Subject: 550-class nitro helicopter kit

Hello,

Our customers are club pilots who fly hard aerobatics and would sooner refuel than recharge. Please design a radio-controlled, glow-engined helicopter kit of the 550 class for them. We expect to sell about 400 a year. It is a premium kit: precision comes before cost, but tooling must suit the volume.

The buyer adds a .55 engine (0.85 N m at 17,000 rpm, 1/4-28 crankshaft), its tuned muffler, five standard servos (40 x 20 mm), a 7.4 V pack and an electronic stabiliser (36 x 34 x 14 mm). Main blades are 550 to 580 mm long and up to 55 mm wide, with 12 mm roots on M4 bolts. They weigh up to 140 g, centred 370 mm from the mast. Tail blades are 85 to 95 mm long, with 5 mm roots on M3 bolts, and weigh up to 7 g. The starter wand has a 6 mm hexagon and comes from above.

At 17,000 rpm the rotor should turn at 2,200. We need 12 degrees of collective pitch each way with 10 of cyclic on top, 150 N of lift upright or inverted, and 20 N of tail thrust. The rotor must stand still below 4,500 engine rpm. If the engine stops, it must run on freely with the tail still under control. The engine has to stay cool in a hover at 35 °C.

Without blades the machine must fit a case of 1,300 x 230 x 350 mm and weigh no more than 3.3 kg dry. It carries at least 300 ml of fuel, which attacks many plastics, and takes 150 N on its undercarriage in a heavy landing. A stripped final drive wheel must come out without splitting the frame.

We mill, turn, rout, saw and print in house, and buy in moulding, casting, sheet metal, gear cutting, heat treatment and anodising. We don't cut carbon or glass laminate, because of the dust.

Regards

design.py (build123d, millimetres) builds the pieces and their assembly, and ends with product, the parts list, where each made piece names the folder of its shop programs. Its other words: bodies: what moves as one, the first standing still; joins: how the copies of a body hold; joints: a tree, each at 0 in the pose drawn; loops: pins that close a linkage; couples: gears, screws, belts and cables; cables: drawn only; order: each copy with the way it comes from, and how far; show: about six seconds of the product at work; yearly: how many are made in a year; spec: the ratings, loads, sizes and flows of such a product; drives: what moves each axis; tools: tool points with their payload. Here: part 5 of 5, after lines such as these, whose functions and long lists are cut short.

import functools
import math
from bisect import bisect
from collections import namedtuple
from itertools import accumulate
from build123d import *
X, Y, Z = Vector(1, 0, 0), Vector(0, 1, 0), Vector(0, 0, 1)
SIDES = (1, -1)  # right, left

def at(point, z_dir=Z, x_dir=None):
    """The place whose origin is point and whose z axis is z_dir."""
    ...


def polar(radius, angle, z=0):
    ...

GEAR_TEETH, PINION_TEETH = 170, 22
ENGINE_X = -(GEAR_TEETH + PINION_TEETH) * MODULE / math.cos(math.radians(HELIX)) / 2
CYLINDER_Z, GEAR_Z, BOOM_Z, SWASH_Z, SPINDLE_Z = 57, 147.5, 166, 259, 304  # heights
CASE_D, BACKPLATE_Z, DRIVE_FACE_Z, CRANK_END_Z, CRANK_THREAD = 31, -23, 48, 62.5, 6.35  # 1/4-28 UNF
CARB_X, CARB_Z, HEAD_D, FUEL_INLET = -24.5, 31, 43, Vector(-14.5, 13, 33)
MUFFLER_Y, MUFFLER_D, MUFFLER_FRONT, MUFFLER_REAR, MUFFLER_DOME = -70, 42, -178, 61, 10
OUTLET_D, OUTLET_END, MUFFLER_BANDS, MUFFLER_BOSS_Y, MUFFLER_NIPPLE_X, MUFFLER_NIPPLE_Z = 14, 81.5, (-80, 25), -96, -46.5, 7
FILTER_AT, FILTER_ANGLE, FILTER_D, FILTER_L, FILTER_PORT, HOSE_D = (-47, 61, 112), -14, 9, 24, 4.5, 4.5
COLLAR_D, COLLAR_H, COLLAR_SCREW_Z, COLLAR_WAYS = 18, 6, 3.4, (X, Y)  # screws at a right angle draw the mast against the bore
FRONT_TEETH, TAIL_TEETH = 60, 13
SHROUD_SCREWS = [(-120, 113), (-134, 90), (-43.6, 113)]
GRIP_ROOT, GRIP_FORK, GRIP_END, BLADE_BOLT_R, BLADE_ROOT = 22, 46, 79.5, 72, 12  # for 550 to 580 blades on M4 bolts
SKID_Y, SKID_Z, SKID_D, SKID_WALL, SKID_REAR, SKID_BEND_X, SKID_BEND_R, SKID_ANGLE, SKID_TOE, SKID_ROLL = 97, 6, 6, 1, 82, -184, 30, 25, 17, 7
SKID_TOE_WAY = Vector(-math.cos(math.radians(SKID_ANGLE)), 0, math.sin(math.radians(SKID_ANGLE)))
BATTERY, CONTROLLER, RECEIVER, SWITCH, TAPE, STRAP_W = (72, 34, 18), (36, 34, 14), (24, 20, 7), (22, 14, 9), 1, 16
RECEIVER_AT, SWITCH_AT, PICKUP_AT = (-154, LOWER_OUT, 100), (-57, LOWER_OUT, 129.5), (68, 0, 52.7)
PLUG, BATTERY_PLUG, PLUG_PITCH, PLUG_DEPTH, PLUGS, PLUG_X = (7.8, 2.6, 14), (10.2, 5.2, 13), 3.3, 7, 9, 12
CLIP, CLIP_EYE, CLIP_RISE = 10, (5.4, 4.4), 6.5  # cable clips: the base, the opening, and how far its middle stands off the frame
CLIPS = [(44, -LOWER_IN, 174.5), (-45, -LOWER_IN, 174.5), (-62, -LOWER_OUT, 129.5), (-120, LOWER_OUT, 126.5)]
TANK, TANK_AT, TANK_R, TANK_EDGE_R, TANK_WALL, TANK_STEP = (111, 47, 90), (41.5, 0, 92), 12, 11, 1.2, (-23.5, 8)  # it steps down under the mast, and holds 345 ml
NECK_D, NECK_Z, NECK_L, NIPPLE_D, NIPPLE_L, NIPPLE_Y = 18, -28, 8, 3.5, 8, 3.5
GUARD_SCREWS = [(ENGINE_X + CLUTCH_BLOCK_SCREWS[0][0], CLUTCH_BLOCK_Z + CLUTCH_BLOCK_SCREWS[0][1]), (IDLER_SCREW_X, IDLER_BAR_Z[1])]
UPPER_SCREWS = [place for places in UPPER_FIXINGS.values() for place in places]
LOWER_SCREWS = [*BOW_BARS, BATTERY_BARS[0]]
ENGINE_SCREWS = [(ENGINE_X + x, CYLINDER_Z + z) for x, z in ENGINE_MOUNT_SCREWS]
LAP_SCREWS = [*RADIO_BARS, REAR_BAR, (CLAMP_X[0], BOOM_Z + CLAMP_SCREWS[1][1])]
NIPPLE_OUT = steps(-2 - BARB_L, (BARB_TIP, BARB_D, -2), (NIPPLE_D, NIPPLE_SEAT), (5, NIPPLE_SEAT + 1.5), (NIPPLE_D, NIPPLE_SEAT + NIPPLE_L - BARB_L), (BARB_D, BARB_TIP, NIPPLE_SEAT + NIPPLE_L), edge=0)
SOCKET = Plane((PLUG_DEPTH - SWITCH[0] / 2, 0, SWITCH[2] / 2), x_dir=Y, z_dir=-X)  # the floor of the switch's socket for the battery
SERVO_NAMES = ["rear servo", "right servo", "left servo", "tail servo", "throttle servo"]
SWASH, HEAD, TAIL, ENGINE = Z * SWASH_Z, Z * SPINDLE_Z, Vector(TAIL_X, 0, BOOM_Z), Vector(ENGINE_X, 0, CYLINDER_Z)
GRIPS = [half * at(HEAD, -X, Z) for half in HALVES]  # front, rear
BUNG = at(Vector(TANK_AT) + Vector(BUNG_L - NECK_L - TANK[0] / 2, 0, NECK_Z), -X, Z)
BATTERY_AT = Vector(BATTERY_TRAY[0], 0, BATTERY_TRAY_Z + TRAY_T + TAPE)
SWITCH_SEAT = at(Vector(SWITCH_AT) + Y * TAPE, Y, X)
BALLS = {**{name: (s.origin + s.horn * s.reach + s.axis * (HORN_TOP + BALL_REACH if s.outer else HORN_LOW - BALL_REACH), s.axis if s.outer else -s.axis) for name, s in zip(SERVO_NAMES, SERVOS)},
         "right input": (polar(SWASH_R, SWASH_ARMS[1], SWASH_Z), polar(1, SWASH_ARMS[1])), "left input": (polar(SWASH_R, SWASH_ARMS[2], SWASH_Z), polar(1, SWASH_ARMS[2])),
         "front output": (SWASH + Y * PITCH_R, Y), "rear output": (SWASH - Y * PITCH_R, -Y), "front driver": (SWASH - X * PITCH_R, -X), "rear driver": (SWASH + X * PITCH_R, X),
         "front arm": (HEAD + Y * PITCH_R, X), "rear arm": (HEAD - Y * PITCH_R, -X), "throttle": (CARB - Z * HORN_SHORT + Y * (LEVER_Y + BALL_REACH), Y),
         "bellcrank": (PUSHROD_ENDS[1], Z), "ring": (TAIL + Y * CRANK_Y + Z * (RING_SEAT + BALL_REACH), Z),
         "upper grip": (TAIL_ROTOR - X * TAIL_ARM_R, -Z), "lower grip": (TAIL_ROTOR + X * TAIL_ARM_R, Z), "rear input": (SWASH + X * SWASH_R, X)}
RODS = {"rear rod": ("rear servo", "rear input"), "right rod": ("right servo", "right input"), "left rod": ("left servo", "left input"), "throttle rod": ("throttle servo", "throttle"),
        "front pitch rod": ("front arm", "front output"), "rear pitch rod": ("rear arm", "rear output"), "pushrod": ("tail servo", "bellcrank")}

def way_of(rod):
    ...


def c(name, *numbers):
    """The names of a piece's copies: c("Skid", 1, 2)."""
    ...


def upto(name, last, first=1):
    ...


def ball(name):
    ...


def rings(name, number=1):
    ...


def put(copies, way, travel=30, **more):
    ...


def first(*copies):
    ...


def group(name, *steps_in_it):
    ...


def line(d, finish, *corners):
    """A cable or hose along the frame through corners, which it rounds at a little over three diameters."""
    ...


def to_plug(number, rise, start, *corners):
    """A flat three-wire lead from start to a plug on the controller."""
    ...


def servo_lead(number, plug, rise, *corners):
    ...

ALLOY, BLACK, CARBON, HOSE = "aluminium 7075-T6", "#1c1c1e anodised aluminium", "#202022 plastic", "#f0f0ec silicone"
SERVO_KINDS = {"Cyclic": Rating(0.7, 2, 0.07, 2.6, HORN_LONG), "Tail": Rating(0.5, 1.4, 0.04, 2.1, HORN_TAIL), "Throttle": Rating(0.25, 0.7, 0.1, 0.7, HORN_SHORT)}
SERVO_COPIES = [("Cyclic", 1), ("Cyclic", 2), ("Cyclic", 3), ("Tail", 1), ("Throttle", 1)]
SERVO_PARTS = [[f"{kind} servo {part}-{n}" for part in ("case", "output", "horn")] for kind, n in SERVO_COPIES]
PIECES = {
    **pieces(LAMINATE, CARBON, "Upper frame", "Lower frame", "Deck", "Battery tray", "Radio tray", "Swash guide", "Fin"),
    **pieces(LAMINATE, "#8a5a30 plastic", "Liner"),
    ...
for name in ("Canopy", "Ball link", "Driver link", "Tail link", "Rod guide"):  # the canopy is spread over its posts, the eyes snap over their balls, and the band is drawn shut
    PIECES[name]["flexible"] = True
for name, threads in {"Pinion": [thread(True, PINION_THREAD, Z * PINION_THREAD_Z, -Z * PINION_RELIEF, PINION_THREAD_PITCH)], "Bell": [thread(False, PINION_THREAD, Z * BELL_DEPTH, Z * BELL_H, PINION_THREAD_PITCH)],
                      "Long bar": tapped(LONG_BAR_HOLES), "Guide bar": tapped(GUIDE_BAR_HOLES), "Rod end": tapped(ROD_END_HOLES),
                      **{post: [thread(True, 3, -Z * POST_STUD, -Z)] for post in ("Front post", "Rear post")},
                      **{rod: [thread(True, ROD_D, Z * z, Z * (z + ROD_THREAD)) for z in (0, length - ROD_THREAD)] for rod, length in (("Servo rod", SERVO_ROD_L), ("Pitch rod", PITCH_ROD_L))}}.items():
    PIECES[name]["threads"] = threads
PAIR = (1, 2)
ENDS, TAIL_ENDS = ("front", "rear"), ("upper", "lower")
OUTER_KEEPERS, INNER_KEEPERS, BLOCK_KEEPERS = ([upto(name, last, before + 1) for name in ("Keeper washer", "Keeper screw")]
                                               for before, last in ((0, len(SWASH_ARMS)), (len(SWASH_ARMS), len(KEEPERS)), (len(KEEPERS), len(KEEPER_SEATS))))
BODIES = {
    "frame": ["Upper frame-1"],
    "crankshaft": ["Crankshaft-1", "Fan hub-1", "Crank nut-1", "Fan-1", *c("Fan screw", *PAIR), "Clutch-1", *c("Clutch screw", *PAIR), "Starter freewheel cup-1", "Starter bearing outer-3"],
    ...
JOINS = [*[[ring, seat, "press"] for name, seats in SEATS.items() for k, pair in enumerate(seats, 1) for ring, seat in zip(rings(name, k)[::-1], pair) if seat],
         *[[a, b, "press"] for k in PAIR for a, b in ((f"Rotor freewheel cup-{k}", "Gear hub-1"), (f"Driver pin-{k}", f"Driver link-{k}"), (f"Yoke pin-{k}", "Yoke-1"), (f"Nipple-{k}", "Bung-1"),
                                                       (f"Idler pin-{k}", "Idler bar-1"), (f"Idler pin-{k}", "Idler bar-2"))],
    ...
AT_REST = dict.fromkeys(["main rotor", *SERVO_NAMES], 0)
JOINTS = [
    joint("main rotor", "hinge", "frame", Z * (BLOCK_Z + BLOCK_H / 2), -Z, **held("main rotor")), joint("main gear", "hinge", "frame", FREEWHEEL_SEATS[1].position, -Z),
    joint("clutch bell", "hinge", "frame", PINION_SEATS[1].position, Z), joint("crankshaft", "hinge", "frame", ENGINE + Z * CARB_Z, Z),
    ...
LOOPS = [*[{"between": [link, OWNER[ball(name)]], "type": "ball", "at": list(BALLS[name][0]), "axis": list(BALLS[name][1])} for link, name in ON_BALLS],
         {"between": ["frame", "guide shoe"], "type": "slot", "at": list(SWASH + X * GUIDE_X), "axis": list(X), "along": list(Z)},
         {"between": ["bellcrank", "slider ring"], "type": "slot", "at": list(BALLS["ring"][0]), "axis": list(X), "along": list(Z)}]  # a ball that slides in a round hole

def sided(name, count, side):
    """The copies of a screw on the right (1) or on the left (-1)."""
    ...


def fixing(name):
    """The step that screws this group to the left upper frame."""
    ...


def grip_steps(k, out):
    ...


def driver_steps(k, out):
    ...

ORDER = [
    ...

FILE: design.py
    # The endless belt is drawn through boom and case while its front end is free. The pulley goes into its loop above the case and down with it, and only then the shaft through both.
    group("tail", first("Boom-1"), put("Rod guide-1", X, 370), put("Rod guide screw-1", Y), put("Rod guide nut-1", -Y), put("@tail case", X), *[put(sided("Boom screw", 2, side), side * Y) for side in SIDES],
          {"put": ["Tail belt-1"], "in_place": "threaded"}, put("@tail pulley", Z), put("Tail shaft-1", Y, 40), put("Tail set screw-1", Z),
          put("@slider", Y, 45), put("Small shim-7", Z), put("Small shim-8", -Z), {"put": ["@bellcrank"], "path": [[-10, 0, 0], [-20, 20, 0]]}, put("Bellcrank screw-1", Z), put("Bellcrank screw-2", -Z), put(ball("ring"), Z),
          put("@tail rotor", Y), put("Tail set screw-2", X), put(ball("upper grip"), -Z), put(ball("lower grip"), Z), put("Tail link-1", -X), put("Tail link-2", X), put("Yoke pin-1", -Z), put("Yoke pin-2", Z),
          put("Fin-1", -Y), put(upto("Fin screw", 3), -Y), put("@rod end 2", Z), put("Pushrod-1", -way_of("pushrod"), 360), put("Rod end screw-2", way_of("pushrod").cross(Z)),
          put("@rod end 1", -way_of("pushrod")), put("Rod end screw-1", Z.cross(way_of("pushrod")))),

    # Each group is screwed to the left frame before the next comes.
    first("Upper frame-2"), put("@mast block", Y, 70), fixing("mast block"), put("@boom root", Y, 60), fixing("boom root"), put("@guide", Y, 60), fixing("guide"), put("Rear post-2", -Y),
    put("@tail servo", Y, 60), put(upto("Servo mount screw", 4), -Y),
    # The belt's front loop is led between the idlers, the pulley is laid in it, and the mast goes through. The boom is then drawn back until the belt is taut, and pinched.
    put("@tail", X, 170), put("@front pulley", Y, 70), put("@main drive", Y, 100), put("Mast-1", Z, 135), put(["Mast bolt-1", "Sleeve bolt-1"], Y, 60), put(c("Mast nut", 1, 3), -Y, 60),
    put("Mast collar-1", Z, 70), *[put(f"Collar screw-{k}", way, 10) for k, way in zip(PAIR, COLLAR_WAYS)], put(c("Pinch screw", *PAIR), Y, 40),
    put("@clutch stack", -X, 100), put(c("Deck screw", 4, 5), Z), fixing("clutch stack"),
    put("@lower frame 2", -Y, 45), put("Lap screw-8", -Y), put("Short bar-3", Y, 60), put("Lap screw-7", -Y), put("@radio tray", Y, 60), put(c("Lap screw", 5, 6), -Y),
    put("@battery tray", Y, 60), put(["Lower frame screw-6", "Front post-2"], -Y), *[step for k in PAIR for step in (put(f"Long bar-{k}", Y, 60), put(f"Lower frame screw-{k + 3}", -Y))],
    put("@throttle servo", Y, 60), put(upto("Servo mount screw", 8, 5), -Y), {"put": ["Left shroud-1"], "path": [[0, 0, -3], [0, 60, 0]]}, put(sided("Shroud screw", len(SHROUD_SCREWS), -1), -Y), put("Right shroud-1", Y, 60), put("@tank", Y, 60),
    put("Upper frame-1", Y, 45), put([*sided("Upper frame screw", len(UPPER_SCREWS), 1), "Rear post-1"], Y), put("@lower frame 1", Y, 45),
    put([*sided("Lap screw", len(LAP_SCREWS), 1), *sided("Lower frame screw", len(LOWER_SCREWS), 1), *sided("Shroud screw", len(SHROUD_SCREWS), 1), "Front post-1"], Y),
    put("Right guard-1", Y, 45), put("Left guard-1", -Y, 45), *[put(sided("Guard screw", len(GUARD_SCREWS), side), side * Y) for side in SIDES],

    *[group(f"bow {k}", first(f"Landing bow-{k}"), put(c("Skid insert", k, k + 2), Z)) for k in PAIR],
    group("landing gear", first("@bow 1"), put(c("Skid", *PAIR), -X, 272), put("@bow 2", X, 50), put(upto("Skid screw", 4), Z), put(c("Skid plug", 1, 3), X),
          *[put(f"Skid plug-{2 * k}", at((0, 0, 0)).position + SKID_TOE_WAY.rotate(Axis.X, side * SKID_ROLL)) for k, side in zip(PAIR, SIDES)]),
    put("@landing gear", -Z), put(upto("Bow screw", 4), -Z),

    group("fan", first("Fan hub-1"), put("Fan-1", -Z), put(c("Fan screw", *PAIR), -Z)),
    group("clutch", first("Clutch-1"), put(["Starter freewheel cup-1", "Starter freewheel rollers-1"], Z), put(rings("Starter bearing", 3), Z)),
    group("engine", first("Engine-1", "Crankshaft-1", "Throttle barrel-1"), put(ball("throttle"), Y), put("@throttle rod", Y), put("Speed sensor-1", -Z), put("Engine mount-1", X), put(upto("Lug screw", 4), X, 35), put(upto("Lug nut", 4), -X, 10),
          put("@fan", Z), put("Crank nut-1", Z), put("@clutch", Z), put(c("Clutch screw", *PAIR), Z)),
    put("@engine", -Z, 120), *[put(sided("Engine mount screw", len(ENGINE_SCREWS), side), side * Y) for side in SIDES],  # the clutch slides onto the starter shaft, which centres it

    group("outer ring", first("Outer ring-1"), put(rings("Swash bearing"), -Z), *[put(copies, -Z) for copies in OUTER_KEEPERS],
          *[put(ball(f"{side} input"), BALLS[f"{side} input"][1]) for side in ("rear", "right", "left")], put("@rear rod", X), put("Guide shoe-1", X)),
    group("swashplate", first("Inner ring-1"), put(["Swash ball-1", "Swash race-1"], -Z), *[put(ball(f"{end} {kind}"), BALLS[f"{end} {kind}"][1]) for end in ENDS for kind in ("output", "driver")], put("@outer ring", -Z),
          *[put(copies, -Z) for copies in INNER_KEEPERS]),
    put("@swashplate", Z, 120),
    group("head", first("Rotor hub-1"), put("Spindle-1", X, 70), *grip_steps(1, -X), *grip_steps(2, X), *driver_steps(1, Y), *driver_steps(2, -Y)),
    put("@head", Z, 50), put("Mast bolt-2", Y), put("Mast nut-2", -Y),  # the driver screws are drawn tight now
    *[put("@" + rod, BALLS[RODS[rod][1]][1], 5) for rod in ("right rod", "left rod", "front pitch rod", "rear pitch rod")],

    put("Muffler-1", -Y, 40), put(c("Muffler screw", *PAIR), Y, 50),
    put("Battery pad-1", Z), put("Battery-1", Z, 40), {"put": ["Battery strap-1"], "in_place": "tied"}, put("Controller tape-1", Z), put("Controller-1", Z), put(upto("Plug", PLUGS), Z), put(c("Small tape", *PAIR), Y), put(["Receiver-1", "Switch-1"], Y),
    put("Battery plug-1", -X, 12), put(upto("Cable clip", 3), -Y), put("Cable clip-4", Y), put("Fuel filter-1", Y),
    # The canopy's halves are spread at the slit spine, to go round mast and swashplate and over the posts; the clip then closes it.
    group("canopy", first("Canopy-1"), *[put(sided("Canopy grommet", 2, side), side * Y) for side in SIDES]), put("@canopy", -X, 380), {"put": ["Canopy clip-1"], "path": [[0, 0, -32], [80, 0, 0]]},
]

# Supply: one rail. The 2S pack (7.4 V, cut off by its protection board at 20 A) is plugged into the switch (15 A), and three leads of 5 A each feed the controller's servo bus. The third is a Y-lead, which shares plug 5 with the right servo.
# The controller drives and powers the five servos through plugs 1 to 5; each has its own driver and position sensor. All at stall they draw 3 x 2.6 + 2.1 + 0.7 = 10.6 A, in flight about 2.
# Plug 6 takes the Hall speed sensor, plug 7 the receiver, plugs 8 and 9 the supply. The three rate gyros are inside the controller.
# Each flat three-wire lead is drawn as one core, and without the sleeve that it has at the frames' edges
# The engine has no electrics. Throttle cut on the transmitter, or the failsafe, closes its carburettor and stops the drive; there is no brake.
# Fuel: pickup, feed nipple, filter, carburettor. The muffler's pressure goes to the other nipple and up a stiff riser, which opens above the fuel.
# The tank is filled through the hose that is pulled off the filter, and vents by the riser. The hoses end at the tips of the barbs that they cover
NIPPLE_ROOTS, NIPPLE_TIPS = ([(BUNG * Pos(0, side * NIPPLE_Y, NIPPLE_OUT[end][1])).position for side in SIDES] for end in (0, -1))
FILTER_OUTLET, FILTER_LOOP = (Vector(FILTER_AT) + polar(run, FILTER_ANGLE) for run in (FILTER_PORT, FILTER_L + 16))
SWITCH_TOP = Vector(SWITCH_AT) + Vector(0, TAPE + SWITCH[2] / 2, SWITCH[1] / 2)
BATTERY_PLUG_END = (SWITCH_SEAT * SOCKET.location * Pos(0, 0, BATTERY_PLUG[2])).position
CLIP_EYES = [Vector(x, y + math.copysign(CLIP_RISE, y), z) for x, y, z in CLIPS]
CABLES = [
    servo_lead(3, 4, 8, (-60, -17, 176), (-86, -17, 176)), servo_lead(2, 5, 8, (-60, 17, 176), (-86, 17, 176)),
    servo_lead(1, 3, 11, CLIP_EYES[1] + Vector(-35, 0, 1.2)),
    servo_lead(4, 2, 14, (104.6, -35, 189), CLIP_EYES[0] + Vector(16, 0, -1.2), CLIP_EYES[1] + Vector(-39, 0, -1.2)),
    servo_lead(5, 1, 17, (-48, -37, 78.4), CLIP_EYES[2] + X * 14, CLIP_EYES[2] - X * 26),
    to_plug(6, 11, ENGINE + Vector(0, 8, BACKPLATE_Z - 1.5), (ENGINE_X, 20, 32.5), (-86, 20, 35), (-86, 20, 45), (-93, 30.5, 51), (-93, 30.5, 76), (-110, 30.5, 96), (-110, 30.5, 184), (-110, 24, 196)),
    to_plug(7, 14, Vector(RECEIVER_AT) + Vector(0, TAPE + RECEIVER[2] / 2, RECEIVER[1] / 2), (-154, 32, 142), (-118, 32.5, 160), (-118, 32.5, 184), (-118, 24, 196)),
    to_plug(8, 17, SWITCH_TOP - X * 4, SWITCH_TOP + Vector(-4, 0, 11), (-76, 35, 149.5)), to_plug(9, 20, SWITCH_TOP - X * 8, SWITCH_TOP + Vector(-8, 0, 6), (-88, 36, 142.5)),
    to_plug(5, 14, SWITCH_TOP - X * 6, SWITCH_TOP + Vector(-6, 0, 8.5), (-82, 35.5, 146)),  # the Y-lead
    *[line(2.2, finish, BATTERY_AT + Vector(BATTERY[0] / 2 - 8 + shift, 6, BATTERY[2]), (-168 + shift, 6, 134 + shift), (-168 + shift, 39 - shift, 134 + shift),
           *[CLIP_EYES[3] + Vector(x, 0, shift - 1.3) for x in (-12, 12)], *[BATTERY_PLUG_END + Vector(x, 0, 2 * shift - 2.6) for x in (-12, 0)]) for finish, shift in (("red rubber", 0), ("black rubber", 2.6))],
    line(HOSE_D, HOSE, Vector(PICKUP_AT) + X * 14, Vector(PICKUP_AT) - X * 20, NIPPLE_ROOTS[0] + X * 16, NIPPLE_ROOTS[0]),
    line(HOSE_D, HOSE, NIPPLE_TIPS[0], (MUFFLER_NIPPLE_X, NIPPLE_Y, NIPPLE_TIPS[0].Z), (MUFFLER_NIPPLE_X, 45, NIPPLE_TIPS[0].Z), FILTER_LOOP - Z * 36, FILTER_LOOP, FILTER_OUTLET),
    line(HOSE_D, HOSE, FILTER_OUTLET, FILTER_OUTLET - Z * 24, ENGINE + FUEL_INLET + Y * 29, ENGINE + FUEL_INLET),
    line(HOSE_D, HOSE, (MUFFLER_NIPPLE_X, MUFFLER_Y + MUFFLER_D / 2 + NIPPLE_L, CYLINDER_Z + MUFFLER_NIPPLE_Z), (MUFFLER_NIPPLE_X, -NIPPLE_Y, CYLINDER_Z + MUFFLER_NIPPLE_Z), NIPPLE_TIPS[1]),
    line(HOSE_D, "white plastic", NIPPLE_ROOTS[1], (TANK_AT[0], -NIPPLE_Y, NIPPLE_ROOTS[1].Z), (TANK_AT[0], -NIPPLE_Y, TANK_AT[2] + TANK[2] / 2 - TANK_WALL - 2)),  # the riser, of nylon tube
]

product = {
    "name": "Nitro RC helicopter, 550 class",
    "yearly": 400,
    "pieces": PIECES, "bodies": BODIES, "joins": JOINS, "joints": JOINTS, "loops": LOOPS,
    "couples": [{"follows": "main gear", "drive": "main rotor", "ratio": 1, "between": ["Rotor freewheel rollers-1", "Sleeve-1"], "friction": True},  # a freewheel: it wedges while the engine drives, and lets the rotor run on
                {"follows": "clutch bell", "drive": "main gear", "ratio": GEAR_TEETH / PINION_TEETH, "between": ["Pinion-1", "Main gear-1"]},
                {"follows": "crankshaft", "drive": "clutch bell", "ratio": 1, "between": ["Clutch-1", "Liner-1"], "friction": True},  # a centrifugal clutch: open at idle as drawn, shut above 5400 rpm
                {"follows": "tail rotor", "drive": "main rotor", "ratio": FRONT_TEETH / TAIL_TEETH, "between": ["Front pulley-1", "Tail pulley-1"], "belt": "Tail belt-1"}],  # with a quarter turn in the boom
    "drives": [{"joint": "main rotor", "by": ["Engine-1", "Crankshaft-1"], "rated": 6.5, "peak": 7, "speed": 13200},  # 0.85 N m at 17000 rpm, through 22 to 170 teeth
               *[{"joint": name, "by": parts[:2], "rated": SERVO_KINDS[kind].rated, "peak": SERVO_KINDS[kind].peak, "speed": round(60 / SERVO_KINDS[kind].seconds)}
                 for name, parts, (kind, n) in zip(SERVO_NAMES, SERVO_PARTS, SERVO_COPIES)]],
    "tools": [{"on": f"Main grip-{k}", "at": list((grip * Pos(0, 0, BLADE_BOLT_R)).position), "payload_kg": 0.14} for k, grip in zip(PAIR, GRIPS)],  # each grip carries a blade, which pulls with 2750 N at 2200 rpm
    "cables": CABLES, "order": ORDER,
    "show": [{"move": dict(zip(AT_REST, values)), "seconds": seconds, "steady": steady} for values, seconds, steady in (
        ((0, -15, -15, -15, 56, -37), 0.8, False), ((0, 15, 15, 15, -56, -37), 1, False), ((90, 0, 0, 0, 0, 0), 0.8, False), ((360, 39, 5, 5, 19, 37), 0.9, True), ((450, 39, 5, 5, 19, 37), 0.3, True), ((810, -4, -4, -38, -19, 37), 1.1, True), ((1080, 0, 0, 0, 0, 0), 1.1, False))],
    "spec": {"size": [1148, 206, 315], "volts": 7.4, "hot": {"Engine-1": 120, "Muffler-1": 160},
             "loads": [{"joint": "main rotor", "newton_metres": 6.5}, {"on": "Rotor hub-1", "newtons": 150, "way": [0, 0, 1]}, {"on": "Tail hub-1", "newtons": 20, "way": [0, 1, 0]}],  # engine torque, lift at 5 g, tail thrust
             "grams": 2640},  # 1530 for the mechanics and canopy, and an estimate of 1110 for engine, muffler, servos and radio gear
}
